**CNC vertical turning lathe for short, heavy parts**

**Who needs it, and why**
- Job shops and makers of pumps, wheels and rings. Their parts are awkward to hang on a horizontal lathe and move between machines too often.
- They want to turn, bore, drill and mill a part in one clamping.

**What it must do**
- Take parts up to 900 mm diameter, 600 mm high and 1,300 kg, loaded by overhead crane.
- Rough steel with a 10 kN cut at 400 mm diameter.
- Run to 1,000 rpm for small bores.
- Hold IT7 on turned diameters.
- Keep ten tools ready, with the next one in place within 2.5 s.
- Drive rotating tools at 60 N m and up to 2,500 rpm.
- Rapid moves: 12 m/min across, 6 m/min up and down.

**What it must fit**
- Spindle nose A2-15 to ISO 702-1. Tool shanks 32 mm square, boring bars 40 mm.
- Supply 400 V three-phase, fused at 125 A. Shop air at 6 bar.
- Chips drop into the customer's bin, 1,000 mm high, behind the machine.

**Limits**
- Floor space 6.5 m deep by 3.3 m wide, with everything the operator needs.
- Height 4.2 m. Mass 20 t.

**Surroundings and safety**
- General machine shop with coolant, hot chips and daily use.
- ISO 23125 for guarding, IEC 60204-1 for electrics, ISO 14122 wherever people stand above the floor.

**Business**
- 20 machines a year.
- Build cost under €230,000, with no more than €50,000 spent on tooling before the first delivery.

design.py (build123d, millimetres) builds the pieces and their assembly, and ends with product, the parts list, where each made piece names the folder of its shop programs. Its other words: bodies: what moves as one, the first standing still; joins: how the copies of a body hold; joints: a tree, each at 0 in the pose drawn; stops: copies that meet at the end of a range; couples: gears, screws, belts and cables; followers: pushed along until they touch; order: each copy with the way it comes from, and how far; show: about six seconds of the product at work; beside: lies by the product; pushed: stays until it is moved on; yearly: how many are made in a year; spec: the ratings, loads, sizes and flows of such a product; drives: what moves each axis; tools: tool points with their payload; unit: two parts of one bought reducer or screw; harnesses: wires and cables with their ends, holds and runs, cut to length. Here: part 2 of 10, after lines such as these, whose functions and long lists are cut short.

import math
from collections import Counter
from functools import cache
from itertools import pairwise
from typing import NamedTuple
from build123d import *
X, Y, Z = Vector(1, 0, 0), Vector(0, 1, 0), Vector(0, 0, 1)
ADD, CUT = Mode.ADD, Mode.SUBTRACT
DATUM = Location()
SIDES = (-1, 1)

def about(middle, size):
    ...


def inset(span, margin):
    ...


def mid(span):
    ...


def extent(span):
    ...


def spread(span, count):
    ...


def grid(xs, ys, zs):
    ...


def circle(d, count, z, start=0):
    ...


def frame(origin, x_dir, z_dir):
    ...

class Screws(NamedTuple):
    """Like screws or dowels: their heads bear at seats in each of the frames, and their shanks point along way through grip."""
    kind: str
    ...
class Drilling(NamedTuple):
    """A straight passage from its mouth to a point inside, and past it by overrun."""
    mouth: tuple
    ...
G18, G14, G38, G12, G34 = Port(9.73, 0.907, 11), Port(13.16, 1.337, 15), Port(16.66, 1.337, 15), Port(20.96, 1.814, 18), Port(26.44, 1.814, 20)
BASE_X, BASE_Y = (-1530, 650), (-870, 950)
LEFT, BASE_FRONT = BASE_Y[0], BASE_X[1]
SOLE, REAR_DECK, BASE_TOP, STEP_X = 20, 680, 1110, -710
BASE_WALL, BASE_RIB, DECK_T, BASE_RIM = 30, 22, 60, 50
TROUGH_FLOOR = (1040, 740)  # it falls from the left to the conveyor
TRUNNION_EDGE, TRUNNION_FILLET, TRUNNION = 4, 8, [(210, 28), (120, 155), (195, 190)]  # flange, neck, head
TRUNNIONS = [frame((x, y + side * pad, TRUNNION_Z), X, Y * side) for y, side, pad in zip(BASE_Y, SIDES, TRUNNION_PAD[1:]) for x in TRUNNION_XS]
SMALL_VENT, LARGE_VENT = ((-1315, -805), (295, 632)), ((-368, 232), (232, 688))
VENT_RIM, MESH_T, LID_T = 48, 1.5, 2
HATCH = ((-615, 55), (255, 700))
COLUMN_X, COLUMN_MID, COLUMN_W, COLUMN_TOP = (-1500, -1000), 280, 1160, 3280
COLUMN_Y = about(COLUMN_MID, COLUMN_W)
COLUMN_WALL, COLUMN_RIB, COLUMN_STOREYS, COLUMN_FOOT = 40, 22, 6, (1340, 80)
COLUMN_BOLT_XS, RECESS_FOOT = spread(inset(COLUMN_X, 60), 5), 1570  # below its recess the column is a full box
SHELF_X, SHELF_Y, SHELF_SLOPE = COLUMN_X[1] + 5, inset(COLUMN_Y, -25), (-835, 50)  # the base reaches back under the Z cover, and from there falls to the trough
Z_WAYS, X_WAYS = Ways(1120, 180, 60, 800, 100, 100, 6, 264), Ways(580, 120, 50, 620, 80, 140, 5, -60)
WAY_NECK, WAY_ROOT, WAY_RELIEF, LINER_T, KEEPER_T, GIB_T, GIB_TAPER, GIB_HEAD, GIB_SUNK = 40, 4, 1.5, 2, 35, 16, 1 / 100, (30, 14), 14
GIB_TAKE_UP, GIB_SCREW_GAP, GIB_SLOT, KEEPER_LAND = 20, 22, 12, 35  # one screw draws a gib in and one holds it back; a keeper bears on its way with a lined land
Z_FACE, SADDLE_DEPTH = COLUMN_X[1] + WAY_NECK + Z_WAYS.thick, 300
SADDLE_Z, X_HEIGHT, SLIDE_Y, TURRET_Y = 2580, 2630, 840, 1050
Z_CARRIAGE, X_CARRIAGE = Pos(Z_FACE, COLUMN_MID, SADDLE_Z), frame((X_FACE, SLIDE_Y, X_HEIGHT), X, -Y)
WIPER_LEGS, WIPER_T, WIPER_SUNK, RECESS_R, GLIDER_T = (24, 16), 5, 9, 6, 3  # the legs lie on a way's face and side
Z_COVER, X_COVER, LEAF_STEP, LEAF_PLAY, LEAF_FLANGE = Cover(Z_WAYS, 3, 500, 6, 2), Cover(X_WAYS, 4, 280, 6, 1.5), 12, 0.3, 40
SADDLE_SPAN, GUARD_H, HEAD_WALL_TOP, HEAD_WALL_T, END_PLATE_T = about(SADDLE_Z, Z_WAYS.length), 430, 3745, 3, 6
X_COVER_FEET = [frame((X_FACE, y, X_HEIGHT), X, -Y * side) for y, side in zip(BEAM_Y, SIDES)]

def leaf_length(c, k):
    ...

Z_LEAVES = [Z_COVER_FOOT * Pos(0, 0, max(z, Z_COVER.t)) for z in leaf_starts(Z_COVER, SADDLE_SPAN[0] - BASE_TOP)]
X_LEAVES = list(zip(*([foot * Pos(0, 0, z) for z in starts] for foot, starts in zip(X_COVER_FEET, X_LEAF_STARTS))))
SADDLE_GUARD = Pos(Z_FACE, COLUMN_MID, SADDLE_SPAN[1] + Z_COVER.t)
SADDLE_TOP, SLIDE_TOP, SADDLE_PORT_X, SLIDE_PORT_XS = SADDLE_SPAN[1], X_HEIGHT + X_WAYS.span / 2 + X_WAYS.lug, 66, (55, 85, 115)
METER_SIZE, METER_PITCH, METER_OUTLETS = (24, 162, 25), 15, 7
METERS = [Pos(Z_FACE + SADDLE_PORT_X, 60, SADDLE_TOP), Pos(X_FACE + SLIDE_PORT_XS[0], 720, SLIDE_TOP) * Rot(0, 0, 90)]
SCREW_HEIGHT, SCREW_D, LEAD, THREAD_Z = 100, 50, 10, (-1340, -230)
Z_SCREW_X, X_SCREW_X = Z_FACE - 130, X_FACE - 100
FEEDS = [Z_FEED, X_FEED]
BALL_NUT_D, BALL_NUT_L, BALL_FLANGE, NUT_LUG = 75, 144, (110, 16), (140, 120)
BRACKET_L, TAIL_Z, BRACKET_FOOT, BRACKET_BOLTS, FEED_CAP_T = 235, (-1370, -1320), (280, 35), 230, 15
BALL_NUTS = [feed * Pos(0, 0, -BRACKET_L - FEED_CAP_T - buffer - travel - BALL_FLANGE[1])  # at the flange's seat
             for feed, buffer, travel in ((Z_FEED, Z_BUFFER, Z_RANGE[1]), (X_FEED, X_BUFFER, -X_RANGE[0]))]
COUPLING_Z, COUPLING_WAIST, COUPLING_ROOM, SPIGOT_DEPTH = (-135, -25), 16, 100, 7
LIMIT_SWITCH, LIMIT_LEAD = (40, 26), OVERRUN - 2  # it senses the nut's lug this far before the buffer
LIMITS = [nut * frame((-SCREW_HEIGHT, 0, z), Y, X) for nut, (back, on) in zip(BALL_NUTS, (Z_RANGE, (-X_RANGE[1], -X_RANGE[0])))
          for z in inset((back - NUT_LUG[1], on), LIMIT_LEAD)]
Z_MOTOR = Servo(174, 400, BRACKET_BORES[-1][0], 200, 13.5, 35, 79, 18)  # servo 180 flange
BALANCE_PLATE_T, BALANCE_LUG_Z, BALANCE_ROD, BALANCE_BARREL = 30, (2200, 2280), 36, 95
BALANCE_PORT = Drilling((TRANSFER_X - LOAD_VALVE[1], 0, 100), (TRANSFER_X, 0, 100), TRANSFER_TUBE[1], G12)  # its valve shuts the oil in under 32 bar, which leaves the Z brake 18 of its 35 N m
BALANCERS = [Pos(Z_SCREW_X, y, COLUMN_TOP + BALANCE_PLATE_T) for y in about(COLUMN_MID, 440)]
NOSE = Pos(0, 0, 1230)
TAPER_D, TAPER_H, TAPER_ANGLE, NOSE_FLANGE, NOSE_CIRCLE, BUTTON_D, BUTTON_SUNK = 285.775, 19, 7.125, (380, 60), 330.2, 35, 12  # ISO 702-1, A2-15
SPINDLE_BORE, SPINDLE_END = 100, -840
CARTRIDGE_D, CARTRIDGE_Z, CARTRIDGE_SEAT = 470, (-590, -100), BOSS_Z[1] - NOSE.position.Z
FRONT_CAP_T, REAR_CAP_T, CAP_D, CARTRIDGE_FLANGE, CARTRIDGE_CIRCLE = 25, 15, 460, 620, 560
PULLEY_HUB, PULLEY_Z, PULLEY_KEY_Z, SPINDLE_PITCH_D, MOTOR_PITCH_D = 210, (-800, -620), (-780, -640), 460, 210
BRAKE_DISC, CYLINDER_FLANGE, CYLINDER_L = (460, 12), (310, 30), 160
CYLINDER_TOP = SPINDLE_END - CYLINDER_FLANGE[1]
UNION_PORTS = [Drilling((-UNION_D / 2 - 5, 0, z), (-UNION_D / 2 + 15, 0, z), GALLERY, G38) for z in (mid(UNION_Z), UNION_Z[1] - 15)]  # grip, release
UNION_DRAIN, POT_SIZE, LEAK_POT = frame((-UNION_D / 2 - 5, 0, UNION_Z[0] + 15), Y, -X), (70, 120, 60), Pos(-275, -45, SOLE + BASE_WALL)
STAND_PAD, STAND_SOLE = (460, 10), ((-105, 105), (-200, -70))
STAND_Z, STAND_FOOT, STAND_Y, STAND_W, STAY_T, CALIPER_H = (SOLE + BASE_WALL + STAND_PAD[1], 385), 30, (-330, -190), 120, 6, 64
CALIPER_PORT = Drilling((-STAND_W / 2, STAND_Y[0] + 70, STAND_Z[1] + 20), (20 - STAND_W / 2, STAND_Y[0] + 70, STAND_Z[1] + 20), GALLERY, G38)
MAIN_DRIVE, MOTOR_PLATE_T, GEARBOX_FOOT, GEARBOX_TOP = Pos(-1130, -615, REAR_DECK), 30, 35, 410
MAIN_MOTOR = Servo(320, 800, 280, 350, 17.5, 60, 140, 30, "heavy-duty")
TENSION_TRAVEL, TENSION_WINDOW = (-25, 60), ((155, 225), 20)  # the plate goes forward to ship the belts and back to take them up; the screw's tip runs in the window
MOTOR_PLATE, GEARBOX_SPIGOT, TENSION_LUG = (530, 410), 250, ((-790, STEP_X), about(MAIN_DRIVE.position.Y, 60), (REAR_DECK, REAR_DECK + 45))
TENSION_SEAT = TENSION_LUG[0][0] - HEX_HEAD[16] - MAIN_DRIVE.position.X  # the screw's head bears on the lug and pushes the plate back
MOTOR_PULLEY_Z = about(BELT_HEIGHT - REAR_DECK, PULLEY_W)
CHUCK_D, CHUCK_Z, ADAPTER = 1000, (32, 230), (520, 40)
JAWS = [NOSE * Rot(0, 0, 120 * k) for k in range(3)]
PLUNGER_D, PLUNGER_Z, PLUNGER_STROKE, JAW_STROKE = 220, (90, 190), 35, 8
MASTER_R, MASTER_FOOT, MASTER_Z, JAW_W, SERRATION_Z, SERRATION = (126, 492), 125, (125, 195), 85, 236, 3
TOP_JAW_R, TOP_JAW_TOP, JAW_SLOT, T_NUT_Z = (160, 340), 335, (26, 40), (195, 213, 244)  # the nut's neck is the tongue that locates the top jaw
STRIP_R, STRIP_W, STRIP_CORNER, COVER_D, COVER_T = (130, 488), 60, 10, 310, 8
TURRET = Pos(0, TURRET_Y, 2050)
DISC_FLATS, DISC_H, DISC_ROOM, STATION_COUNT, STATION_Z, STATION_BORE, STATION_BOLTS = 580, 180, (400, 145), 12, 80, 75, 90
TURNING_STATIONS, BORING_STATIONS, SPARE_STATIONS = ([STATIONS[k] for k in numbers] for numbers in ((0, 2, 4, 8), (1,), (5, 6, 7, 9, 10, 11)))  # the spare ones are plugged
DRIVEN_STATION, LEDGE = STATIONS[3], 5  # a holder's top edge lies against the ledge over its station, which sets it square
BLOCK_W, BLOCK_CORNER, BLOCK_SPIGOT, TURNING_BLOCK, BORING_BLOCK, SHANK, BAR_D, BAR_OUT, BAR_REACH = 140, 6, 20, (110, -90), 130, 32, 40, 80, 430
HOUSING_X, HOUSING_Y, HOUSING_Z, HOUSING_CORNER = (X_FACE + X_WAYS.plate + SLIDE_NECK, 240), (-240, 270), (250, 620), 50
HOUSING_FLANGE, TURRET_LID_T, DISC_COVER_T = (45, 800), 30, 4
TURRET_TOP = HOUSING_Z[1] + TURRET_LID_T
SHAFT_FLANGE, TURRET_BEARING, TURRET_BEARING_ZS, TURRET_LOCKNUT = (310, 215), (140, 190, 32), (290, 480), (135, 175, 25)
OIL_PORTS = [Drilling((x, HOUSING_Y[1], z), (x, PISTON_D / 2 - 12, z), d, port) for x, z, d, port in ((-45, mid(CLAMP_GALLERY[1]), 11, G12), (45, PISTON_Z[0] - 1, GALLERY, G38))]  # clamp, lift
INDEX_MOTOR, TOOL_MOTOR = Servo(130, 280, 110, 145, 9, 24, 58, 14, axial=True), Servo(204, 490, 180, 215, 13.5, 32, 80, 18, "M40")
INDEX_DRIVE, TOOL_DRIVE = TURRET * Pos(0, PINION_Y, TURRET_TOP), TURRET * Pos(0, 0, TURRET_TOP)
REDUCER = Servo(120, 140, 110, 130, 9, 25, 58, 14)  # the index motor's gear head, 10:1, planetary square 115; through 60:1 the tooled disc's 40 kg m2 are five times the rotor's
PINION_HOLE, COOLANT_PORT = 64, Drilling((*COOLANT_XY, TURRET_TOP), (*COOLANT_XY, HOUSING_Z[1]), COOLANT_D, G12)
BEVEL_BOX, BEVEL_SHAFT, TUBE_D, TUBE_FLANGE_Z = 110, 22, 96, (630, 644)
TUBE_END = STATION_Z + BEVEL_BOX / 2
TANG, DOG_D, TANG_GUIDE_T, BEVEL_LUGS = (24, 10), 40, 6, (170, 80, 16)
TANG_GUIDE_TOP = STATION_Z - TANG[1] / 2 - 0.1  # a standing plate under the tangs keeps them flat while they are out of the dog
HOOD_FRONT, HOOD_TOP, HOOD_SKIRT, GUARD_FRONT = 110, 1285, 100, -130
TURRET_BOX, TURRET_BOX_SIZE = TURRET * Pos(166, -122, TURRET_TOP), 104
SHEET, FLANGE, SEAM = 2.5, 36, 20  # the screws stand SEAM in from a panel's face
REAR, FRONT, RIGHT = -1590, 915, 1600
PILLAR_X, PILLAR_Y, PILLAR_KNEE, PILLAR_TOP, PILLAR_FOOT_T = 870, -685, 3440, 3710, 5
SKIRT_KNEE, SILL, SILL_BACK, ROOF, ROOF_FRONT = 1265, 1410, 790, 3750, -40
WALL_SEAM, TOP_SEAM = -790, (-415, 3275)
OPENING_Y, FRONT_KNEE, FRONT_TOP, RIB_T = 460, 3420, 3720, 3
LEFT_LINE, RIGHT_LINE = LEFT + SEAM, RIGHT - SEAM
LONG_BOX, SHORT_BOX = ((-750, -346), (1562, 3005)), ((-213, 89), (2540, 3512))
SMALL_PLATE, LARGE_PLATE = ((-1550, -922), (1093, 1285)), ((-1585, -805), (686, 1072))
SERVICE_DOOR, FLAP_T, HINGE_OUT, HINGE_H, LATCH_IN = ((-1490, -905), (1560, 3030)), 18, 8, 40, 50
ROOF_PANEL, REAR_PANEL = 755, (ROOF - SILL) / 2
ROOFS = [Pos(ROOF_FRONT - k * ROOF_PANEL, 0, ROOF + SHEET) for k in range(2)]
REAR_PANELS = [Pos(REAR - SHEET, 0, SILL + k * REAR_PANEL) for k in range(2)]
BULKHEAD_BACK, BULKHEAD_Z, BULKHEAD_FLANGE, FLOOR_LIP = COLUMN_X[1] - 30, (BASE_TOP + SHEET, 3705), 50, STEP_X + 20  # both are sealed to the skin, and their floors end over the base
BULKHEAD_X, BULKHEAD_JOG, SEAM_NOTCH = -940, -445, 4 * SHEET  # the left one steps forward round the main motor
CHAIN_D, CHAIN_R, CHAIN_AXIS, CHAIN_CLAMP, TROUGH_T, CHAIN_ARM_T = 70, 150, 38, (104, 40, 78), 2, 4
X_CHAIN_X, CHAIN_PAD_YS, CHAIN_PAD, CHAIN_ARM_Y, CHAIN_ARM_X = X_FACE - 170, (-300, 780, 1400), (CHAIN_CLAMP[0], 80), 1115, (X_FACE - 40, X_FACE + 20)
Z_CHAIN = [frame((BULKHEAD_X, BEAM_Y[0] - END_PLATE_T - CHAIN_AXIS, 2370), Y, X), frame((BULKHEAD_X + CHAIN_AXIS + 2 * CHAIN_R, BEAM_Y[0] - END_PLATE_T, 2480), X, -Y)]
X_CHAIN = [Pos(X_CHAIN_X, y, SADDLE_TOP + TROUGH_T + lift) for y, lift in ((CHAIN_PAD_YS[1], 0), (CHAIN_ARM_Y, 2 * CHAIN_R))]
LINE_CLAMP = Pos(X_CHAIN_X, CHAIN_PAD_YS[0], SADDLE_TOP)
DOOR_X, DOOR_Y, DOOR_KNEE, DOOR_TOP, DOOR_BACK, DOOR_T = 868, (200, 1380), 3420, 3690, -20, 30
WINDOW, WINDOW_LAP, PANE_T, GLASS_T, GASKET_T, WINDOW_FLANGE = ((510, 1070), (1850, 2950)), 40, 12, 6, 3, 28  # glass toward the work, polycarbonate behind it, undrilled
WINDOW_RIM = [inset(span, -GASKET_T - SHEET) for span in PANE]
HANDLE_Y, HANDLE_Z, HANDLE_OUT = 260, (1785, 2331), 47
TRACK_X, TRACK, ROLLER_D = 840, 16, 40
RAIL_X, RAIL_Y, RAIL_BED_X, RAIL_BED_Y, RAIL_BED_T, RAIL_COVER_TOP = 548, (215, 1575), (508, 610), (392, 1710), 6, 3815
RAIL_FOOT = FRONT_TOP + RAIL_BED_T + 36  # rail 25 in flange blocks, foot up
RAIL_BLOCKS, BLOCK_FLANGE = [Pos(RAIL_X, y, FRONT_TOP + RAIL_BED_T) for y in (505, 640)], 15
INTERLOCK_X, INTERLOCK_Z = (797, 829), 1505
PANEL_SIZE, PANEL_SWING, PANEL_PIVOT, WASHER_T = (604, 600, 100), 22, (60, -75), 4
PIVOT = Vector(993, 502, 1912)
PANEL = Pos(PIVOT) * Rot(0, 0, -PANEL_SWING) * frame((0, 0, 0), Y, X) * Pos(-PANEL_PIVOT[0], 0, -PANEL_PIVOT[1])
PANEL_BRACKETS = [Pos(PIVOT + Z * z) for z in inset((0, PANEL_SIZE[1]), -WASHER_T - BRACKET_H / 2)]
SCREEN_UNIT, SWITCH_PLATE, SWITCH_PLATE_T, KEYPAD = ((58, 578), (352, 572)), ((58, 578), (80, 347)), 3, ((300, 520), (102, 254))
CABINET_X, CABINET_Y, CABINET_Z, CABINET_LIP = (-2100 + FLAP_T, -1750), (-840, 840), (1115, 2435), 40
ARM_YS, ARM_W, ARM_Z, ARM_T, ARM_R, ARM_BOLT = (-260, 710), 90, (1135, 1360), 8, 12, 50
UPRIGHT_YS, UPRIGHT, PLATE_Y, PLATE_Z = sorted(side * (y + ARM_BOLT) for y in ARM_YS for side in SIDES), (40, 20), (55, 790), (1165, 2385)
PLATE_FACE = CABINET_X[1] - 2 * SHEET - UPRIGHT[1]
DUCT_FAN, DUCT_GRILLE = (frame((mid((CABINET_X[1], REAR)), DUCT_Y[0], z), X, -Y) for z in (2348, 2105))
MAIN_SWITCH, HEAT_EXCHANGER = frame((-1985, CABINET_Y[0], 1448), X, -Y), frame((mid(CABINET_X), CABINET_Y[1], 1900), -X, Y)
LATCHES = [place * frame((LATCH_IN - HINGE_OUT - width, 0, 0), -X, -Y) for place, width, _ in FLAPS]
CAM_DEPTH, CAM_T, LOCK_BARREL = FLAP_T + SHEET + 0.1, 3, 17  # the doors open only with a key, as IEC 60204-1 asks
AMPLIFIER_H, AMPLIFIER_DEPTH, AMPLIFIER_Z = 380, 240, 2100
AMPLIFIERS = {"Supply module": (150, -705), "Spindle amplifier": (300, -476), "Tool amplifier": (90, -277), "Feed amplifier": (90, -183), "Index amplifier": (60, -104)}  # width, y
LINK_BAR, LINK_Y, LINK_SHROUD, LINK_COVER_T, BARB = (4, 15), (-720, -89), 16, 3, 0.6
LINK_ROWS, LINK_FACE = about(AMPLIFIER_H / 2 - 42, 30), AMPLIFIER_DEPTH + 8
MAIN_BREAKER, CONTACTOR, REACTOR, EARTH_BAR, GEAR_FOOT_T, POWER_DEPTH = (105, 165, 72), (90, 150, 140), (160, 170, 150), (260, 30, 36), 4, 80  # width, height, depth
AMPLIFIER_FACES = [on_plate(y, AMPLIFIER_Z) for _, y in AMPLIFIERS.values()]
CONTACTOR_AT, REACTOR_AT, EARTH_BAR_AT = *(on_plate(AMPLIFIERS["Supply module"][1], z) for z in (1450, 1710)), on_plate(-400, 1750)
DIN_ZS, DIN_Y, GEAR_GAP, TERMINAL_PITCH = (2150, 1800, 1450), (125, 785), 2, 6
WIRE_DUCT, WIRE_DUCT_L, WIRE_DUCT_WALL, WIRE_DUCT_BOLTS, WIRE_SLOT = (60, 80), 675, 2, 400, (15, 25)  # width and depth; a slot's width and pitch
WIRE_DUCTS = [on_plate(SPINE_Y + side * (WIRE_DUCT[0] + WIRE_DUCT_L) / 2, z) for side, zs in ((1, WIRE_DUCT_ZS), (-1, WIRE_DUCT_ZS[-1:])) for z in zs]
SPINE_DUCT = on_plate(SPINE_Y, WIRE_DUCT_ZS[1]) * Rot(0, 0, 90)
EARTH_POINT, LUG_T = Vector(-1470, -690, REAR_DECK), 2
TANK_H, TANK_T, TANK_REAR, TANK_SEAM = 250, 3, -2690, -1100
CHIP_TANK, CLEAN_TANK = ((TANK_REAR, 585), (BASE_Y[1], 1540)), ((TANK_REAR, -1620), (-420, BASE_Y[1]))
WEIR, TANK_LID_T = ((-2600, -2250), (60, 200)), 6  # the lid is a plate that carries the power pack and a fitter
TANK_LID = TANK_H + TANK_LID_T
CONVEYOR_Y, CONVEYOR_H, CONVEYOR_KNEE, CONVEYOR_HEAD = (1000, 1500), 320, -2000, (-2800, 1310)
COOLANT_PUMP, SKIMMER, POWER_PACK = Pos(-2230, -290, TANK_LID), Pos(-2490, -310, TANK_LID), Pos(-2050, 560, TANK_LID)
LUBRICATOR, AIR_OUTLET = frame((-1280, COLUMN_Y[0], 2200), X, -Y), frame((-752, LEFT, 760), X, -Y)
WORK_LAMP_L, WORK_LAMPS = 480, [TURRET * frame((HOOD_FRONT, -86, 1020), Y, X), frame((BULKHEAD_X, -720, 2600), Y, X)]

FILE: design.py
PUMP_PORTS, LUBRICATOR_PORT = [frame((50, y, 36), Y, X) for y in about(0, 40)], frame((-45, 130, 60), X, Y)  # the pump feeds the wash pipe and the turret
WASH, WASH_PIPE, WASH_L, WASH_JETS = frame((STEP_X - 20, -785, 1078), Y, X), (25, 4), 1310, (2.5, 10, 20)  # along the trough's high side; ten jets of 2.5, 20 degrees down, give 50 l/min
WASH_PORTS = [Drilling((0, 0, z), (0, 0, WASH_L / 2), WASH_PIPE[0] - 2 * WASH_PIPE[1], G12) for z in (0, WASH_L)]
PIPE_CLAMP = (30, 62, 42)
PIPE_CLAMPS = [Pos(x, WASH.position.Y, WASH.position.Z - PIPE_CLAMP[2] / 2) for x in (-575, 475)]
WALL_DRIP, FRONT_DRIP, DRIP_LAP = (CONVEYOR_Y[1] - 40, 760), (CHIP_TANK[0][1] - 100, 560), 30  # lip and top of the sheets that lead from the walls to the conveyor's mouth, at 45 degrees
AIR_UNIT, AIR_PORTS, BLOW_TUBE = frame((REAR - SHEET, -735, 830), -Y, -X), [frame((x, 0, 0), X, -Z) for x in (52, 22)], 8  # blow gun, spindle purge
SCREEN_T, WEIR_SCREEN = 2, [inset(span, -40) for span in WEIR]  # it hangs on two screws above the coolant, and the flow presses it on
PEDAL_SOCKET, PEDAL_COIL, PEDAL, PEDAL_SIZE = frame((BASE_FRONT, 1071, 900), Y, X), 47, Pos(745, 1420, 0), (150, 250, 140)  # the pedal is parked behind the platform

# ---- What holds and joins cables and hoses. A rail's z stands off the face that carries it, and its y runs along it.
RAIL_W, RAIL_T, RAIL_H, RAIL_TOE, TIE_RAIL, PLATE_RAIL, TIE_BRIDGE = 25, 4, 30, 36, 1000, 560, 90
COLUMN_RAILS = [frame((COLUMN_X[0] + 50, COLUMN_Y[0], z), X, -Y) for z in (1650, 2730)]
SADDLE_RAIL, PLATE_RAILS = frame((X_SCREW_X - SCREW_HEIGHT, 738, X_HEIGHT - 120), -Z, X), [frame((PLATE_FACE, y, z), Z, -X) for y, z in ((-380, 1300), (380, 1300), (-430, 2350))]
HEAD_BRIDGE, TURRET_BRIDGE = Pos(COLUMN_X[0] + 50, -110, COLUMN_TOP), TURRET * frame((-150, HOUSING_Y[1], 525), X, Y)
TIE_LOOPS = [PANEL * frame((LID_T, 470, PANEL_PIVOT[1]), -Z, X), PANEL * frame((230, LID_T, PANEL_PIVOT[1]), Z, Y)]
TIE_POST, TIE_POSTS = (13, 200, 8, 14), [*(Pos(x, y, SOLE + BASE_WALL) for x, y in ((-300, 45), (-190, -175), (-150, 270))), *(Pos(x, y, REAR_DECK) for x, y in ((-1475, -815), (-825, -815), (-800, -450)))]  # flats, height, stud
RACEWAY, SIDE_RACEWAY, SILL_RACEWAY, SHORT_RACEWAY = 30, 1750, 980, 300  # square tubes inside the skin keep chips and door off the lines to the front
RACEWAY_X, RACEWAY_Y = FRONT - SHEET - RACEWAY / 2, LEFT + SHEET + RACEWAY / 2
RACEWAYS = [frame((-1200, RACEWAY_Y, 1360), Y, X), *(frame((RACEWAY_X, y, 1300), X, Y) for y in (-630, 640)), Pos(RACEWAY_X, PIVOT.Y, 1470)]
SMALL_GROMMET, RISER_HOLE, FAN_HOLE = 14, frame((FRONT - 25, PIVOT.Y, SILL - SHEET), X, -Z), frame((CABINET_X[1] - SHEET, -700, 2405), Y, -X)
SOCKET_H, SOCKET_D, MOTOR_BOX, HOSE_D, WIDE_HOSE_D, SENSOR_CABLE_D = 15, {"M17": 20, "M23 6": 26, "M40": 42, "heavy-duty": 84}, (150, 180, 160), 13, 19, 4.7
MOTOR_FAN_SOCKET = frame((-MAIN_MOTOR.square / 2 - 40, -65, 0.6 * MAIN_MOTOR.length - SOCKET_H), Y, -Z)  # under the main motor's terminal box
WALL_BUSH, WALL_BUSHES = 40, [frame((limit.position.X + LIMIT_SWITCH[1] / 2, COLUMN_Y[0], limit.position.Z), X, Y) for limit in LIMITS[:2]]
BOX_SOCKET = TURRET_BOX * frame((-TURRET_BOX_SIZE / 2, -10, 60), Y, -X)
LIMIT_SOCKET, LAMP_SOCKET = frame((-LIMIT_SWITCH[0] / 2 - 10, 0, LIMIT_SWITCH[1] / 2), Y, -X), WORK_LAMPS[1] * frame((0, 35 - WORK_LAMP_L / 2, 0), X, -Z)
UNIT_SOCKETS = {  # the unit, its place, and the socket's mouth on it
    "valves": ("Power pack-1", POWER_PACK, frame((-60 - SOCKET_H, -100, 395), Y, -X)), "power pack": ("Power pack-1", POWER_PACK, frame((-170, -20 - SOCKET_H, 620), X, -Y)),
    "coolant pump": ("Coolant pump-1", COOLANT_PUMP, Pos(0, 98, 200 + SOCKET_H)), "skimmer": ("Skimmer-1", SKIMMER, Pos(100, 50, 185 + SOCKET_H)),
    "conveyor": ("Conveyor-1", DATUM, frame((CONVEYOR_HEAD[0], CONVEYOR_Y[1] + 8 - SOCKET_H, CONVEYOR_HEAD[1] + 220), X, -Y)),
    "lubricator": ("Lubricator-1", LUBRICATOR, frame((45, 130 + SOCKET_H, 60), X, Y))}
CONVEYOR_LUGS = [frame((CONVEYOR_KNEE - z * math.tan(math.radians(30)) + 180, CONVEYOR_Y[0], z), X, -Y) * Rot(0, 0, 30) for z in (650, 1250)]
HOSE_FITTINGS = {  # thread, hose and the ports that take it
    "Small hose fitting": (G38, HOSE_D, [*(NOSE * port.place for port in UNION_PORTS), CALIPER_PORT.place, TURRET * OIL_PORTS[1].place]),
    "Hose fitting": (G12, WIDE_HOSE_D, [*(place * BALANCE_PORT.place for place in BALANCERS), TURRET * COOLANT_PORT.place, WASH * WASH_PORTS[0].place, TURRET * OIL_PORTS[0].place])}

# ---- Platform: x runs down the stair, y along the machine; tubes are placed by their centre lines
PLATFORM = Pos(FRONT, -950, 0) * Rot(0, 0, 3)  # it is set on site, in the slots of its two ties
TUBE, TUBE_WALL, TUBE_R, TREAD_T, SLEEVE_D = 40, 2, 3, 3, 13
DECK, DECK_DEPTH, BAY, BAYS, LEG_XS, LOW_RAIL = 825, 45, 900, 3, (60, 880), 210
LEG_YS = [TUBE / 2 + k * BAY for k in range(BAYS + 1)]
FRAME_TOP, POST_X = DECK - DECK_DEPTH, LEG_XS[1] + TUBE
HANDRAIL, MID_RAIL, KICK_RAIL, STAIR_RAIL_DROP, RAIL_KNEE = 1770, 1305, 860, 575, 1210
STAIR_W, RISE, GOING, STEP_COUNT, FIRST_NOSE = 1650, 180, 232, 4, 1200
TREAD = FIRST_NOSE - POST_X - TUBE / 2  # the top step's rear flange lies on the stair head
STAIR_YS, PITCH = inset((0, STAIR_W), TUBE / 2), math.degrees(math.atan2(RISE, GOING))
STEPS = [PLATFORM * Pos(FIRST_NOSE + k * GOING, 0, DECK - k * RISE) for k in range(STEP_COUNT)]
STRINGER_TOP, STRINGER_SOLE, STRINGER_HEEL = 865, 25, 1825
MID_POST = (FIRST_NOSE + GOING + 26, DECK - 2 * RISE)
FOOT_POST = (FIRST_NOSE + (STEP_COUNT - 1) * GOING + 22, STRINGER_SOLE + 2 * TREAD_T)
MESH_PITCH, MESH_STRAND, GRATING_T = (34, 76), 5, 3
BEARER, BEARER_YS = (6, 35), spread((0, BAY), 8)[1:-1]  # flat bars on edge under the mesh of each bay, for the 1.5 kN of ISO 14122-2
TIE_W, TIE_T, TIE_IN, GUSSET_T = 50, 6, 40, 3
TIE_SEATS = [(PLATFORM * Pos(LEG_XS[0] + 2, y, DECK + TIE_T)).position for y in inset((TUBE + BAY, TUBE + 2 * BAY), TIE_IN)]
END_YS, REAR_BEAM = LEG_YS[::BAYS], 80  # along the machine the deck spans from end to end
LEGS = [(x, y) for x, ys in zip(LEG_XS, (END_YS, LEG_YS)) for y in ys]
POST_HOLES = (250, 560, 630, 990)  # all rail posts are tapped alike
SPLICE_BAR, SPLICE_BOLTS, SPLICE_XS = (30, 10, 190), 140, (POST_X + TUBE / 2, MID_POST[0] - 10)  # the bars lie inside the handrails


def handrail_at(x):
    return HANDRAIL - (x - RAIL_KNEE) * RISE / GOING


def down_the_stair(x, drop=0):
    return [PLATFORM * frame((x, y, handrail_at(x) - drop), (RISE, 0, GOING), (GOING, 0, -RISE)) for y in STAIR_YS]


SPLICES = [PLATFORM * frame((SPLICE_XS[0], STAIR_YS[0], HANDRAIL), Z, X), *down_the_stair(SPLICE_XS[1])]

# ---- Screws, by what they fasten
SCREWS = {
    "trunnion": Screws("Cap screw M16x60", circle(168, 6, TRUNNION[0][1]), -Z, TRUNNION[0][1], TRUNNIONS),
    "small vent": Screws("Button screw M6x20", grid(spread(inset(SMALL_VENT[0], 18), 3), [LEFT - MESH_T - LID_T], inset(SMALL_VENT[1], 18)), Y, MESH_T + LID_T),
    "large vent": Screws("Button screw M6x20", grid(spread(inset(LARGE_VENT[0], 18), 4), [LEFT - MESH_T - LID_T], inset(LARGE_VENT[1], 18))
                         + grid(inset(LARGE_VENT[0], 18), [LEFT - MESH_T - LID_T], [mid(LARGE_VENT[1])]), Y, MESH_T + LID_T),
    "hatch": Screws("Button screw M6x12", grid([BASE_FRONT + LID_T], spread(inset(HATCH[0], 18), 3), inset(HATCH[1], 22)), -X, LID_T),
    "column": Screws("Cap screw M30x130", grid(COLUMN_BOLT_XS, about(COLUMN_MID, COLUMN_FOOT[0] - 90), [REAR_DECK + COLUMN_FOOT[1]]), -Z, COLUMN_FOOT[1]),
    "column dowel": Screws("Dowel 20x80", [(x, y, REAR_DECK + 45) for x, y in zip((mid(COLUMN_BOLT_XS[:2]), mid(COLUMN_BOLT_XS[-2:])), about(COLUMN_MID, COLUMN_FOOT[0] - 90))], -Z, 45, sunk=COLUMN_FOOT[1] - 45),
    "earth": Screws("Button screw M8x20", [EARTH_POINT + Z * LUG_T], -Z, LUG_T),
    **{name: Screws("Button screw M5x12", [(WIPER_LEGS[0] / 2 + 2, side * y, w.length / 2 - WIPER_SUNK + WIPER_T) for side in SIDES for y in (w.span / 2 - w.width + 20, w.span / 2 - 10)],
                    -Z, WIPER_T, [place, place * Rot(180, 0, 0)]) for name, w, place in (("Z wiper", Z_WAYS, Z_CARRIAGE), ("X wiper", X_WAYS, X_CARRIAGE))},
    **{name: Screws(kind, grid([-w.thick - KEEPER_T], about(0, w.span + 2 * w.lug - 56), spread(about(0, w.length - 140), w.keeper_screws)), X, KEEPER_T, [place])
       for name, kind, w, place in (("Z keeper", "Cap screw M20x80", Z_WAYS, Z_CARRIAGE), ("X keeper", "Cap screw M16x60", X_WAYS, X_CARRIAGE))},
    **{name + job: Screws(kind, [((side * GIB_SCREW_GAP - w.thick) / 2, -w.span / 2 - GIB_T - w.length * GIB_TAPER - GIB_HEAD[0] / 2, w.length / 2 - GIB_SUNK + proud)], -Z, grip, [place])
       for name, w, place in (("Z gib", Z_WAYS, Z_CARRIAGE), ("X gib", X_WAYS, X_CARRIAGE))
       for job, kind, side, proud, grip in (("", "Cap screw M12x55", 1, 0, GIB_HEAD[1]), (" stop", "Set screw M12x40", -1, 40 - GIB_HEAD[1] - GIB_TAKE_UP, 0))},
    "drive bracket": Screws("Cap screw M16x60", grid([BRACKET_FOOT[1] - SCREW_HEIGHT], about(0, BRACKET_BOLTS), (-195, -65)), -X, BRACKET_FOOT[1], FEEDS),
    "tail bracket": Screws("Cap screw M16x60", grid([BRACKET_FOOT[1] - SCREW_HEIGHT], about(0, BRACKET_BOLTS), [mid(TAIL_Z)]), -X, BRACKET_FOOT[1], FEEDS),
    **{f"{name} dowel": Screws("Dowel 12x60", grid([BRACKET_FOOT[1] - SCREW_HEIGHT], about(0, across), [z]), -X, BRACKET_FOOT[1], FEEDS)
       for name, across, z in (("drive", BRACKET_BOLTS, -130), ("tail", 172, mid(TAIL_Z)))},
    "coupling": Screws("Cap screw M8x30", grid([12], [28], inset(COUPLING_Z, 24)), -X, 13, FEEDS, 25),
    "limit switch": Screws("Button screw M6x20", grid([LIMIT_SWITCH[0] / 2 + 6], about(0, 28), [10]), -Z, 10, LIMITS),
    "metering block": Screws("Button screw M6x20", grid([0], about(0, METER_SIZE[1] - 12), [10]), -Z, 10, METERS),
    "chain clamp": Screws("Button screw M6x20", grid(about(0, CHAIN_CLAMP[0] - 18), [0], [10]), -Z, 10, Z_CHAIN, CHAIN_CLAMP[2] - 10),
    "saddle clamp": Screws("Button screw M6x20", grid(about(0, CHAIN_CLAMP[0] - 18), [0], [10]), -Z, 10, [LINE_CLAMP, *X_CHAIN], CHAIN_CLAMP[2] - 10),
    "chain trough": Screws("Button screw M6x12", grid(about(X_CHAIN_X, 70), CHAIN_PAD_YS[2:], [SADDLE_TOP + TROUGH_T]), -Z, TROUGH_T),
    "chain arm": Screws("Button screw M8x20", grid([mid(CHAIN_ARM_X) + 8], about(CHAIN_ARM_Y, 32), [SLIDE_TOP + CHAIN_ARM_T]), -Z, CHAIN_ARM_T),
    **{name: Screws("Button screw M6x12", grid([0], about(0, length + RAIL_TOE + 2 * RAIL_T), [RAIL_T]), -Z, RAIL_T, places) for name, length, places in (
        ("tie rail", TIE_RAIL, [*COLUMN_RAILS, SADDLE_RAIL]), ("plate rail", PLATE_RAIL, PLATE_RAILS), ("tie bridge", TIE_BRIDGE, [HEAD_BRIDGE, TURRET_BRIDGE]))},
    "feed cap": Screws("Cap screw M8x30", circle(114, 6, -BRACKET_L - FEED_CAP_T), Z, FEED_CAP_T, FEEDS),
    "feed motor": Screws("Cap screw M12x40", circle(Z_MOTOR.circle, 4, Z_MOTOR.flange, 45), -Z, Z_MOTOR.flange, FEEDS),
    "ball nut": Screws("Cap screw M10x35", circle(93, 6, BALL_FLANGE[1], 30), -Z, BALL_FLANGE[1], BALL_NUTS),
    "balance plate": Screws("Cap screw M16x60", grid((-215, -135), about(0, 70), [0]), -Z, BALANCE_PLATE_T, BALANCERS),
    "balance cylinder": Screws("Cap screw M12x40", grid(about(0, 84), about(0, 84), [25]), -Z, 25, BALANCERS),
    **{name: Screws("Button screw M6x20", grid([k * LEAF_STEP + 26], about(0, c.ways.span - 240), [z]), way, c.t, places) for name, c, k, z, way, places in (
        ("bottom leaf", Z_COVER, 1, 0, -Z, Z_LEAVES[:1]), ("top leaf", Z_COVER, Z_COVER.leaves, leaf_length(Z_COVER, 2), Z, Z_LEAVES[-1:]),
        ("saddle guard", Z_COVER, 1, 0, -Z, [SADDLE_GUARD]))},
    "slide leaf": Screws("Button screw M6x20", grid((-30, 20), about(0, X_WAYS.span + 2 * X_WAYS.lug - 24), [leaf_length(X_COVER, 3)]), Z, X_COVER.t, X_LEAVES[-1]),
    "end plate": Screws("Button screw M8x20", [(-225, 0, -END_PLATE_T), *grid([-130], about(0, 440), [-END_PLATE_T])], Z, END_PLATE_T, X_COVER_FEET),
    "head wall": Screws("Button screw M8x20", grid([Z_FACE - 45], [*about(COLUMN_MID, 820), *about(COLUMN_MID, 1040)], [COLUMN_TOP + HEAD_WALL_T]), -Z, HEAD_WALL_T),
    "cartridge": Screws("Cap screw M20x80", circle(CARTRIDGE_CIRCLE, 8, CARTRIDGE_Z[1], 22.5), -Z, CARTRIDGE_Z[1] - CARTRIDGE_SEAT, [NOSE]),
    "front cap": Screws("Cap screw M10x35", circle(425, 8, CARTRIDGE_Z[1] + REAR_CAP_T), -Z, REAR_CAP_T, [NOSE]),
    "rear cap": Screws("Cap screw M10x35", circle(405, 4, CARTRIDGE_Z[0] - REAR_CAP_T), Z, REAR_CAP_T, [NOSE]),
    "brake disc": Screws("Cap screw M10x35", circle(292, 6, PULLEY_Z[0] - BRAKE_DISC[1], 30), Z, BRAKE_DISC[1], [NOSE]),
    "cylinder flange": Screws("Cap screw M12x40", circle(150, 6, SPINDLE_END - 17), Z, 17, [NOSE]),
    "chuck cylinder": Screws("Cap screw M16x60", circle(275, 6, CYLINDER_TOP - 30), Z, 30, [NOSE]),
    "brake stand": Screws("Cap screw M16x60", grid(*(inset(span, 23) for span in STAND_SOLE), [STAND_Z[0] + STAND_FOOT]), -Z, STAND_FOOT),
    "caliper": Screws("Cap screw M12x55", grid(about(0, 70), [STAND_Y[0] + 45], [STAND_Z[1] + 35]), -Z, 35, sunk=CALIPER_H - 35),
    "encoder head": Screws("Button screw M6x20", grid(about(0, 44), [STAND_Y[1] + 10], [STAND_Z[1] - 14]), -Y, 10),
    "union stay": Screws("Button screw M8x20", grid(about(0, 36), [STAND_SOLE[1][1] - 16], [STAND_Z[0] + STAND_FOOT + STAY_T]), -Z, STAY_T),
    "leak-oil pot": Screws("Button screw M6x20", grid([0], about(0, POT_SIZE[1] + 22), [3]), -Z, 3, [LEAK_POT]),
    "motor plate": Screws("Cap screw M20x80", grid(about(-mid(TENSION_TRAVEL), 395), about(0, 345), [MOTOR_PLATE_T]), -Z, MOTOR_PLATE_T, [MAIN_DRIVE]),
    "tension": Screws("Hex screw M16x150", [(TENSION_SEAT, 0, MOTOR_PLATE_T / 2)], -X, TENSION_SEAT - MOTOR_PLATE[0] / 2, [MAIN_DRIVE]),
    "gearbox": Screws("Cap screw M16x60", grid(about(0, 350), about(0, 220), [MOTOR_PLATE_T + GEARBOX_FOOT]), -Z, GEARBOX_FOOT, [MAIN_DRIVE]),
    "main motor": Screws("Cap screw M16x60", circle(MAIN_MOTOR.circle, 4, GEARBOX_TOP + MAIN_MOTOR.flange, 45), -Z, MAIN_MOTOR.flange, [MAIN_DRIVE]),
    "motor pulley": Screws("Cap screw M16x30", [(0, 0, MOTOR_PULLEY_Z[0] - 12)], Z, 12, [MAIN_DRIVE]),
    "chuck": Screws("Cap screw M24x200", circle(NOSE_CIRCLE, 3, 162, 45) + circle(NOSE_CIRCLE, 3, 162, 75), -Z, 162, [NOSE], CHUCK_Z[1] - 162),
    "draw bolt": Screws("Cap screw M30x130", [(0, 0, PLUNGER_Z[0] + 70)], -Z, 70, [NOSE], extent(PLUNGER_Z) - 70),
    "guide strip": Screws("Cap screw M12x40", grid(spread(inset(STRIP_R, 40), 3), about(0, 164), [MASTER_Z[1] + 21]), -Z, 21, JAWS, CHUCK_Z[1] - MASTER_Z[1] - 21),
    "top jaw": Screws("Cap screw M20x80", grid(about(mid(TOP_JAW_R), 76), [0], [T_NUT_Z[2] + 36]), -Z, 36, JAWS, TOP_JAW_TOP - T_NUT_Z[2] - 36),
    "chuck cover": Screws("Button screw M8x20", circle(256, 3, CHUCK_Z[1] + COVER_T, 60), -Z, COVER_T, [NOSE]),
    "turret": Screws("Cap screw M20x80", grid([HOUSING_X[0] + HOUSING_FLANGE[0]], about(0, 576), spread((320, 750), 4)), -X, HOUSING_FLANGE[0], [TURRET]),
    "turret dowel": Screws("Dowel 20x80", grid([HOUSING_X[0] + HOUSING_FLANGE[0]], about(0, 576), [680]), -X, HOUSING_FLANGE[0], [TURRET]),
    "fixed ring": Screws("Cap screw M12x55", circle(428, 12, HOUSING_Z[0] - 35, 15), Z, 35, [TURRET], 35),
    "tool disc": Screws("Cap screw M16x95", circle(220, 8, DISC_ROOM[1], 22.5), Z, SHAFT_FLANGE[1] - DISC_ROOM[1], [TURRET]),
    "disc cover": Screws("Button screw M6x20", circle(DISC_ROOM[0] + 30, 3, -DISC_COVER_T, 15), Z, DISC_COVER_T, [TURRET]),
    "turret lid": Screws("Cap screw M10x35", grid((-185, 195), (-195, 225), [TURRET_TOP - 12]), -Z, TURRET_LID_T - 12, [TURRET], 12),
    "lid dowel": Screws("Dowel 12x60", [(-180, -140, TURRET_TOP), (195, 170, TURRET_TOP)], -Z, TURRET_LID_T, [TURRET]),
    "centre tube": Screws("Button screw M8x20", circle(140, 4, TUBE_FLANGE_Z[0] + 5), -Z, 5, [TURRET]),
    "bevel box": Screws("Cap screw M8x120", circle(79, 4, TUBE_END - BEVEL_BOX, 45), Z, BEVEL_BOX, [TURRET]),
    "tool motor": Screws("Cap screw M12x40", circle(TOOL_MOTOR.circle, 4, TOOL_MOTOR.flange, 45), -Z, TOOL_MOTOR.flange, [TOOL_DRIVE]),
    "reducer": Screws("Cap screw M8x30", circle(REDUCER.circle, 4, REDUCER.flange, 45), -Z, REDUCER.flange, [INDEX_DRIVE]),
    "tang guide": Screws("Button screw M6x20", grid(about(0, BEVEL_LUGS[0] - 24), about(0, BEVEL_LUGS[1] - 24), [TANG_GUIDE_TOP - TANG_GUIDE_T]), Z, TANG_GUIDE_T, [TURRET]),
    "tool block": Screws("Cap screw M12x55", grid([35], about(0, STATION_BOLTS), about(0, STATION_BOLTS)), -X, 35, [*TURNING_STATIONS, *BORING_STATIONS, DRIVEN_STATION], BORING_BLOCK - 35),
    "turning tool": Screws("Set screw M12x40", grid((25, 85), [40], [TURNING_BLOCK[1] + SHANK / 2]), -Y, 0, TURNING_STATIONS, BLOCK_W / 2 - 40),  # on the rake side
    "boring bar": Screws("Set screw M12x40", grid([BAR_OUT + BAR_D / 2 + 40], [0], about(0, 70)), -X, 0, BORING_STATIONS[:1]),
    "hood": Screws("Button screw M6x12", grid([HOOD_FRONT + 18], (-30, 240), [TURRET_TOP + LID_T]), -Z, LID_T, [TURRET]),
    "turret box": Screws("Button screw M6x20", grid([8], about(0, TURRET_BOX_SIZE + 16), [10]), -Z, 10, [TURRET_BOX]),
    "flange guard": Screws("Button screw M6x12", grid([GUARD_FRONT - 15], [HOUSING_Y[0] - LID_T], (290, 500)), Y, LID_T, [TURRET]),
    "left skirt": Screws("Button screw M6x20", grid(spread((-600, 560), 4), [LEFT_LINE], [BASE_TOP + SHEET]) + grid((-1470, -920), [LEFT_LINE], [REAR_DECK + SHEET]), -Z, SHEET),

    "sill": Screws("Button screw M6x20", grid([BASE_FRONT - 25], spread((-600, 380), 3), [BASE_TOP + SHEET]), -Z, SHEET),
    "right skirt": Screws("Button screw M6x20", grid([BASE_FRONT - 25], spread((540, 1500), 3), [BASE_TOP + SHEET]), -Z, SHEET),
    "apron": Screws("Button screw M6x20", grid([BASE_FRONT - 40], [BASE_Y[1] + SHEET], (200, 1020)), -Y, SHEET),
    "right lower wall": Screws("Button screw M6x12", grid([BASE_FRONT - 40], [RIGHT], spread((200, 1020), 3)), -Y, SHEET),
    "left rear wall": Screws("Button screw M6x12", grid((-1450, -860), [LEFT_LINE], [SILL + SHEET]), -Z, SHEET),
    "left wall": Screws("Button screw M6x12", grid(spread((-700, 740), 4), [LEFT_LINE], [SILL + SHEET]), -Z, SHEET),
    "left seam": Screws("Button screw M6x12", grid([WALL_SEAM + SHEET], [LEFT_LINE], spread((1500, 3180), 4)), -X, SHEET),
    "left top": Screws("Button screw M6x12", grid(spread((-1520, -500), 3), [LEFT_LINE], [TOP_SEAM[1] + SHEET]), -Z, SHEET),
    "left top seam": Screws("Button screw M6x12", grid([TOP_SEAM[0] + SHEET], [LEFT_LINE], (3400, 3650)), -X, SHEET),
    "right rear wall": Screws("Button screw M6x12", grid((-1450, -930), [RIGHT_LINE], [SILL + SHEET]), -Z, SHEET),
    "right wall": Screws("Button screw M6x12", grid(spread((-700, 740), 4), [RIGHT_LINE], [SILL + SHEET]), -Z, SHEET),
    "right seam": Screws("Button screw M6x12", grid([WALL_SEAM + SHEET], [RIGHT_LINE], spread((1500, 3650), 4)), -X, SHEET),
    "right corner": Screws("Button screw M6x12", grid([FRONT - 22], [RIGHT], spread((1500, 3340), 4)), -Y, SHEET),
    "front panel": Screws("Button screw M6x12", grid([FRONT - SEAM], spread((540, 1500), 3), [SILL + SHEET]), -Z, SHEET),
    "rear skirt": Screws("Button screw M6x12", grid([REAR - SHEET], (LEFT_LINE, RIGHT_LINE), (780, 1310)), X, SHEET),
    "rear panel": Screws("Button screw M6x12", grid([0], (LEFT_LINE, RIGHT_LINE), inset((0, REAR_PANEL), 250)), X, SHEET, REAR_PANELS),
    "roof": Screws("Button screw M6x12", grid(inset((-ROOF_PANEL, 0), 110), (LEFT_LINE, RIGHT_LINE), [0]), -Z, SHEET, ROOFS),
    "roof seam": Screws("Button screw M6x12", grid([SHEET], (600, 1400), [-17]), -X, SHEET, ROOFS),
    "left bulkhead": Screws("Button screw M8x20", grid([BULKHEAD_BACK - 32], [COLUMN_Y[0] - SHEET], spread((1250, 3150), 3)), Y, SHEET),
    "right bulkhead": Screws("Button screw M8x20", grid([BULKHEAD_BACK - 32], [COLUMN_Y[1] + SHEET], spread((1250, 3150), 3)), -Y, SHEET),
    "bulkhead floor": Screws("Button screw M6x20", [(STEP_X + 10, -720, BULKHEAD_Z[0]), (BULKHEAD_X, SHELF_Y[0] + 10, BULKHEAD_Z[0])], -Z, SHEET),
    **{name: Screws("Button screw M6x12", grid(inset(xs, -20), [LEFT - LID_T], spread(inset(zs, 55), count)), Y, LID_T)
       for name, (xs, zs), count in (("long box", LONG_BOX, 5), ("short box", SHORT_BOX, 4))},
    **{name: Screws("Button screw M6x12", grid(spread(inset(xs, margin), 3), [LEFT - LID_T], inset(zs, 14)), Y, LID_T)
       for name, (xs, zs), margin in (("small plate", SMALL_PLATE, 40), ("large plate", LARGE_PLATE, 14))},
    "track": Screws("Button screw M6x20", grid([TRACK_X], spread((-620, 1530), 8), [SILL + TRACK - 7]), -Z, TRACK - 7, sunk=7),
    "window": Screws("Button screw M6x12", grid([DOOR_X], inset(WINDOW_RIM[0], -17), spread(WINDOW[1], 4)) + grid([DOOR_X], [mid(WINDOW[0])], inset(WINDOW_RIM[1], -17)), -X, SHEET),
    "handle": Screws("Button screw M8x20", grid([DOOR_X - SHEET], [HANDLE_Y], inset(HANDLE_Z, 34)), X, SHEET),
    "door rail": Screws("Button screw M6x20", grid([RAIL_X], (RAIL_Y[0] + 15, RAIL_Y[0] + 75), [RAIL_FOOT + RAIL_BED_T]), -Z, RAIL_BED_T),
    "rail block": Screws("Button screw M6x20", grid(about(0, 57), about(0, 45), [BLOCK_FLANGE]), -Z, BLOCK_FLANGE, RAIL_BLOCKS),
    "rail cover": Screws("Button screw M6x12", grid([RAIL_BED_X[0] - SEAM], (520, 1540), [FRONT_TOP + LID_T]), -Z, LID_T),
    "interlock": Screws("Button screw M5x12", grid([mid(INTERLOCK_X)], (PILLAR_Y - 100, PILLAR_Y - 70), [SILL + 6]), -Z, 6),
    "interlock key": Screws("Button screw M5x12", grid([DOOR_X - 20], [DOOR_Y[0] + RIB_T + 9.5], about(INTERLOCK_Z, 26)), -Y, 9.5),
    "panel bracket": Screws("Button screw M8x20", grid([FRONT - SHEET - PIVOT.X], (45, 115), about(0, 44)), X, SHEET, PANEL_BRACKETS),
    "screen unit": Screws("Button screw M4x16", grid(*(inset(span, 7) for span in SCREEN_UNIT), [6]), -Z, 6, [PANEL]),
    "switch plate": Screws("Button screw M4x16", grid(*(inset(span, 7) for span in SWITCH_PLATE), [SWITCH_PLATE_T]), -Z, SWITCH_PLATE_T, [PANEL]),
    "keypad": Screws("Button screw M4x16", grid(*(inset(span, 6) for span in KEYPAD), [SWITCH_PLATE_T + 2]), -Z, 2, [PANEL]),
    "panel back": Screws("Button screw M4x16", grid(inset((0, PANEL_SIZE[0]), 13), inset((0, PANEL_SIZE[1]), 100), [-PANEL_SIZE[2] - LID_T]), Z, LID_T, [PANEL]),
    "service door": Screws("Button screw M6x12", grid([SERVICE_DOOR[0][0] + 30], [LEFT - FLAP_T], inset(SERVICE_DOOR[1], 105)), Y, 0),
    "latch cam": Screws("Button screw M5x12", [(0, 0, -CAM_DEPTH - CAM_T)], Z, CAM_T, LATCHES),
    "arm to column": Screws("Cap screw M16x30", grid([COLUMN_X[0] - ARM_T], [y + ARM_BOLT for y in ARM_YS], inset(ARM_Z, 55)), X, ARM_T),
    "arm to cabinet": Screws("Cap screw M16x30", grid([CABINET_X[1] + ARM_T], [y + ARM_BOLT for y in ARM_YS], inset(ARM_Z, 55)), -X, ARM_T + SHEET),
    "mounting plate": Screws("Button screw M8x20", grid([PLATE_FACE], UPRIGHT_YS, (1250, 2372)) + grid([PLATE_FACE], UPRIGHT_YS[:2], [1850]), X, SHEET),
    "amplifier": Screws("Button screw M6x12", grid([0], [0], about(0, AMPLIFIER_H + 24)), X, 3, [Pos(PLATE_FACE - 3, y, AMPLIFIER_Z) for _, y in AMPLIFIERS.values()]),
    "link bar": Screws("Button screw M6x12", grid([0], LINK_ROWS, [LINK_FACE]), -Z, LINK_BAR[0], AMPLIFIER_FACES),
    "link cover": Screws("Button screw M4x16", [(0, mid(LINK_ROWS), AMPLIFIER_DEPTH + LINK_SHROUD + LINK_COVER_T)], -Z, LINK_COVER_T, AMPLIFIER_FACES[::4]),
    "din rail": Screws("Button screw M4x16", grid([PLATE_FACE - 1], inset(DIN_Y, 55), DIN_ZS), X, 1),
    "wire duct": Screws("Button screw M5x12", grid(about(0, WIRE_DUCT_BOLTS), [0], [WIRE_DUCT_WALL]), -Z, WIRE_DUCT_WALL, [*WIRE_DUCTS, SPINE_DUCT]),
    **{name: Screws("Button screw M6x12", grid(xs, ys, [GEAR_FOOT_T]), -Z, GEAR_FOOT_T, [place]) for name, xs, ys, place in (
        ("contactor", [0], about(0, CONTACTOR[1] + 18), CONTACTOR_AT), ("reactor", about(0, 60), about(0, REACTOR[1] + 18), REACTOR_AT),
        ("earth bar", about(0, EARTH_BAR[0] + 18), [0], EARTH_BAR_AT))},
    "duct fan": Screws("Button screw M4x16", grid(about(0, 105), about(0, 105), [6]), -Z, 6, [DUCT_FAN]),
    "duct grille": Screws("Button screw M4x16", grid(about(0, 100), about(0, 330), [6]), -Z, 6, [DUCT_GRILLE]),
    "main switch": Screws("Button screw M4x16", grid(about(0, 88), about(0, 88), [6]), -Z, 6 + SHEET, [MAIN_SWITCH]),
    "heat exchanger": Screws("Button screw M6x12", grid(about(0, 200), about(0, 830), [3]), -Z, 3, [HEAT_EXCHANGER]),
    "chip tank": Screws("Button screw M8x20", grid((-1000, 0), [BASE_Y[1] + TANK_T], [TANK_H - 25]), -Y, TANK_T),
    "weir screen": Screws("Button screw M8x20", grid(inset(WEIR_SCREEN[0], 20), [BASE_Y[1] + TANK_T + SCREEN_T], [WEIR_SCREEN[1][1] - 15]), -Y, SCREEN_T),
    "air unit": Screws("Button screw M6x12", grid(about(0, 110), [75], [3]), -Z, 3, [AIR_UNIT]),
    "tank lid": Screws("Button screw M6x12", grid(inset(CLEAN_TANK[0], 18), [mid(CLEAN_TANK[1])], [TANK_LID]), -Z, TANK_LID_T),
    "coolant pump": Screws("Button screw M6x20", circle(190, 4, 12, 45), -Z, 12, [COOLANT_PUMP]),
    "skimmer": Screws("Button screw M6x12", grid(about(0, 310), [0], [3]), -Z, 3, [SKIMMER]),
    "power pack": Screws("Button screw M6x12", grid(about(0, 690), about(0, 440), [5]), -Z, 5, [POWER_PACK]),
    "lubricator": Screws("Button screw M6x20", grid(about(0, 190), [80], [3]), -Z, 3, [LUBRICATOR]),
    "work lamp": Screws("Button screw M5x12", grid([0], about(0, WORK_LAMP_L + 24), [4]), -Z, 4, WORK_LAMPS),
    "chute": Screws("Button screw M6x20", grid(spread((-600, 500), 3), [BASE_Y[1] + LID_T], [TROUGH_FLOOR[1] - 110]), -Y, LID_T),
    "pipe clamp": Screws("Button screw M8x55", grid([0], about(0, 44), [PIPE_CLAMP[2]]), -Z, PIPE_CLAMP[2], PIPE_CLAMPS),
    **{f"{name} {part}": Screws(kind, grid(xs, [y + side * TREAD_T], zs), -Y * side, TREAD_T + behind, frames, nut=True)
       for name, y, side in zip(("near", "far"), (0, STAIR_W), SIDES) for part, kind, xs, zs, behind, frames in (
           ("step", "Button screw M8x20", (-185, -85), [-48], TREAD_T, STEPS),
           ("mid post", "Button screw M8x55", MID_POST[:1], (490, 600), TUBE, [PLATFORM]),
           ("foot post", "Button screw M8x55", FOOT_POST[:1], (85, 205), TUBE, [PLATFORM]))},
    "splice": Screws("Button screw M8x20", grid([0], [TUBE / 2], about(0, SPLICE_BOLTS)), -Y, TUBE_WALL, SPLICES),
    "post": Screws("Button screw M6x12", grid(LEG_XS[:1], [0], POST_HOLES[2:]), Y, 0, [PLATFORM]),
    "handrail": Screws("Button screw M6x12", [(LEG_XS[0] + 50, 0, HANDRAIL), *grid((POST_X + 40, POST_X + 100), [STAIR_W - TUBE], [HANDRAIL])], Y, 0, [PLATFORM]),
    "riser": Screws("Button screw M6x12", grid([24], spread(inset((0, STAIR_W), 150), 4), [TREAD_T - RISE]), -Z, TREAD_T, STEPS[:-1]),
    "top step": Screws("Button screw M8x20", grid([TREAD_T - TREAD], spread((0, STAIR_W), 4)[1:-1], [-22]), -X, TREAD_T, STEPS[:1]),
    "tie to base": Screws("Button screw M8x20", [(BASE_FRONT + TIE_T, seat.Y, DECK + 55) for seat in TIE_SEATS], -X, TIE_T),
    "tie to deck": Screws("Button screw M6x20", TIE_SEATS, -Z, TIE_T),
}


# ---- Features, each used inside a BuildPart

def sketch_plane(axis, span):
    """Sketches across x are drawn in (y, z), across y in (x, z), across z in (x, y)."""
    return {"x": Plane.YZ.offset(min(span)), "y": Plane.XZ.offset(-max(span)), "z": Plane.XY.offset(min(span))}[axis]


def prism(axis, outline, span, mode=ADD, r=0):
    plane = sketch_plane(axis, span)
    with BuildSketch(plane) as section:
        Polygon(*outline, align=None)
        if r:
            fillet(section.vertices(), r)
    extrude(section.sketch, abs(extent(span)), plane.z_dir, mode=mode)


def blocks(axis, rectangles, span, mode=ADD, r=0):
    with BuildSketch(sketch_plane(axis, span)) as section:
        for us, vs in rectangles:
            with Locations((mid(us), mid(vs))):
                if r:
                    RectangleRounded(abs(extent(us)), abs(extent(vs)), r)
                else:
                    Rectangle(abs(extent(us)), abs(extent(vs)))
    extrude(section.sketch, abs(extent(span)), mode=mode)


def block(xs, ys, zs, mode=ADD, r=0):
    blocks("z", [(xs, ys)], zs, mode, r)


def rounds(axis, centres, d, span, mode=ADD):
    with BuildSketch(sketch_plane(axis, span)) as section:
        with Locations(*centres):
            Circle(d / 2)
    extrude(section.sketch, abs(extent(span)), mode=mode)


def disc(d, span, mode=ADD):
    rounds("z", [(0, 0)], d, span, mode)


def revolved(profile, mode=ADD):
    with BuildSketch(Plane.XZ) as section:
        Polygon(*profile, align=None)
    revolve(section.sketch, Axis.Z, mode=mode)


def staircase(start, steps):
    """The (r, z) corners of steps given as (diameter, z where it ends)."""
    ends = [start, *(z for _, z in steps)]
    return [(d / 2, z) for (d, _), span in zip(steps, pairwise(ends)) for z in span]


def turned(start, outside, bore=0, edge=1):
    """A stepped round about z with its outer corners chamfered; bore is a diameter, or steps like outside."""
    inside = bore if isinstance(bore, list) else [(bore, outside[-1][1])]
    corners = [Vector(p) for p in staircase(start, outside) + staircase(start, inside)[::-1]]
    profile = []
    for a, b, c in zip(corners[-1:] + corners, corners, corners[1:] + corners[:1]):
        size = min(edge, (b - a).length / 3, (c - b).length / 3)
        if size and b.X and (b - a).cross(c - b).Z > 0:
            profile += [b + (a - b).normalized() * size, b + (c - b).normalized() * size]
        else:
            profile.append(b)
    revolved(profile)


def bored(start, steps):
    revolved([(0, start), *staircase(start, steps), (0, steps[-1][1])], CUT)


def flats(across, count, span, mode=ADD, turn=0):
    with BuildSketch(sketch_plane("z", span)) as section:
        RegularPolygon(across / 2, count, major_radius=False, rotation=turn)
    extrude(section.sketch, extent(span), mode=mode)
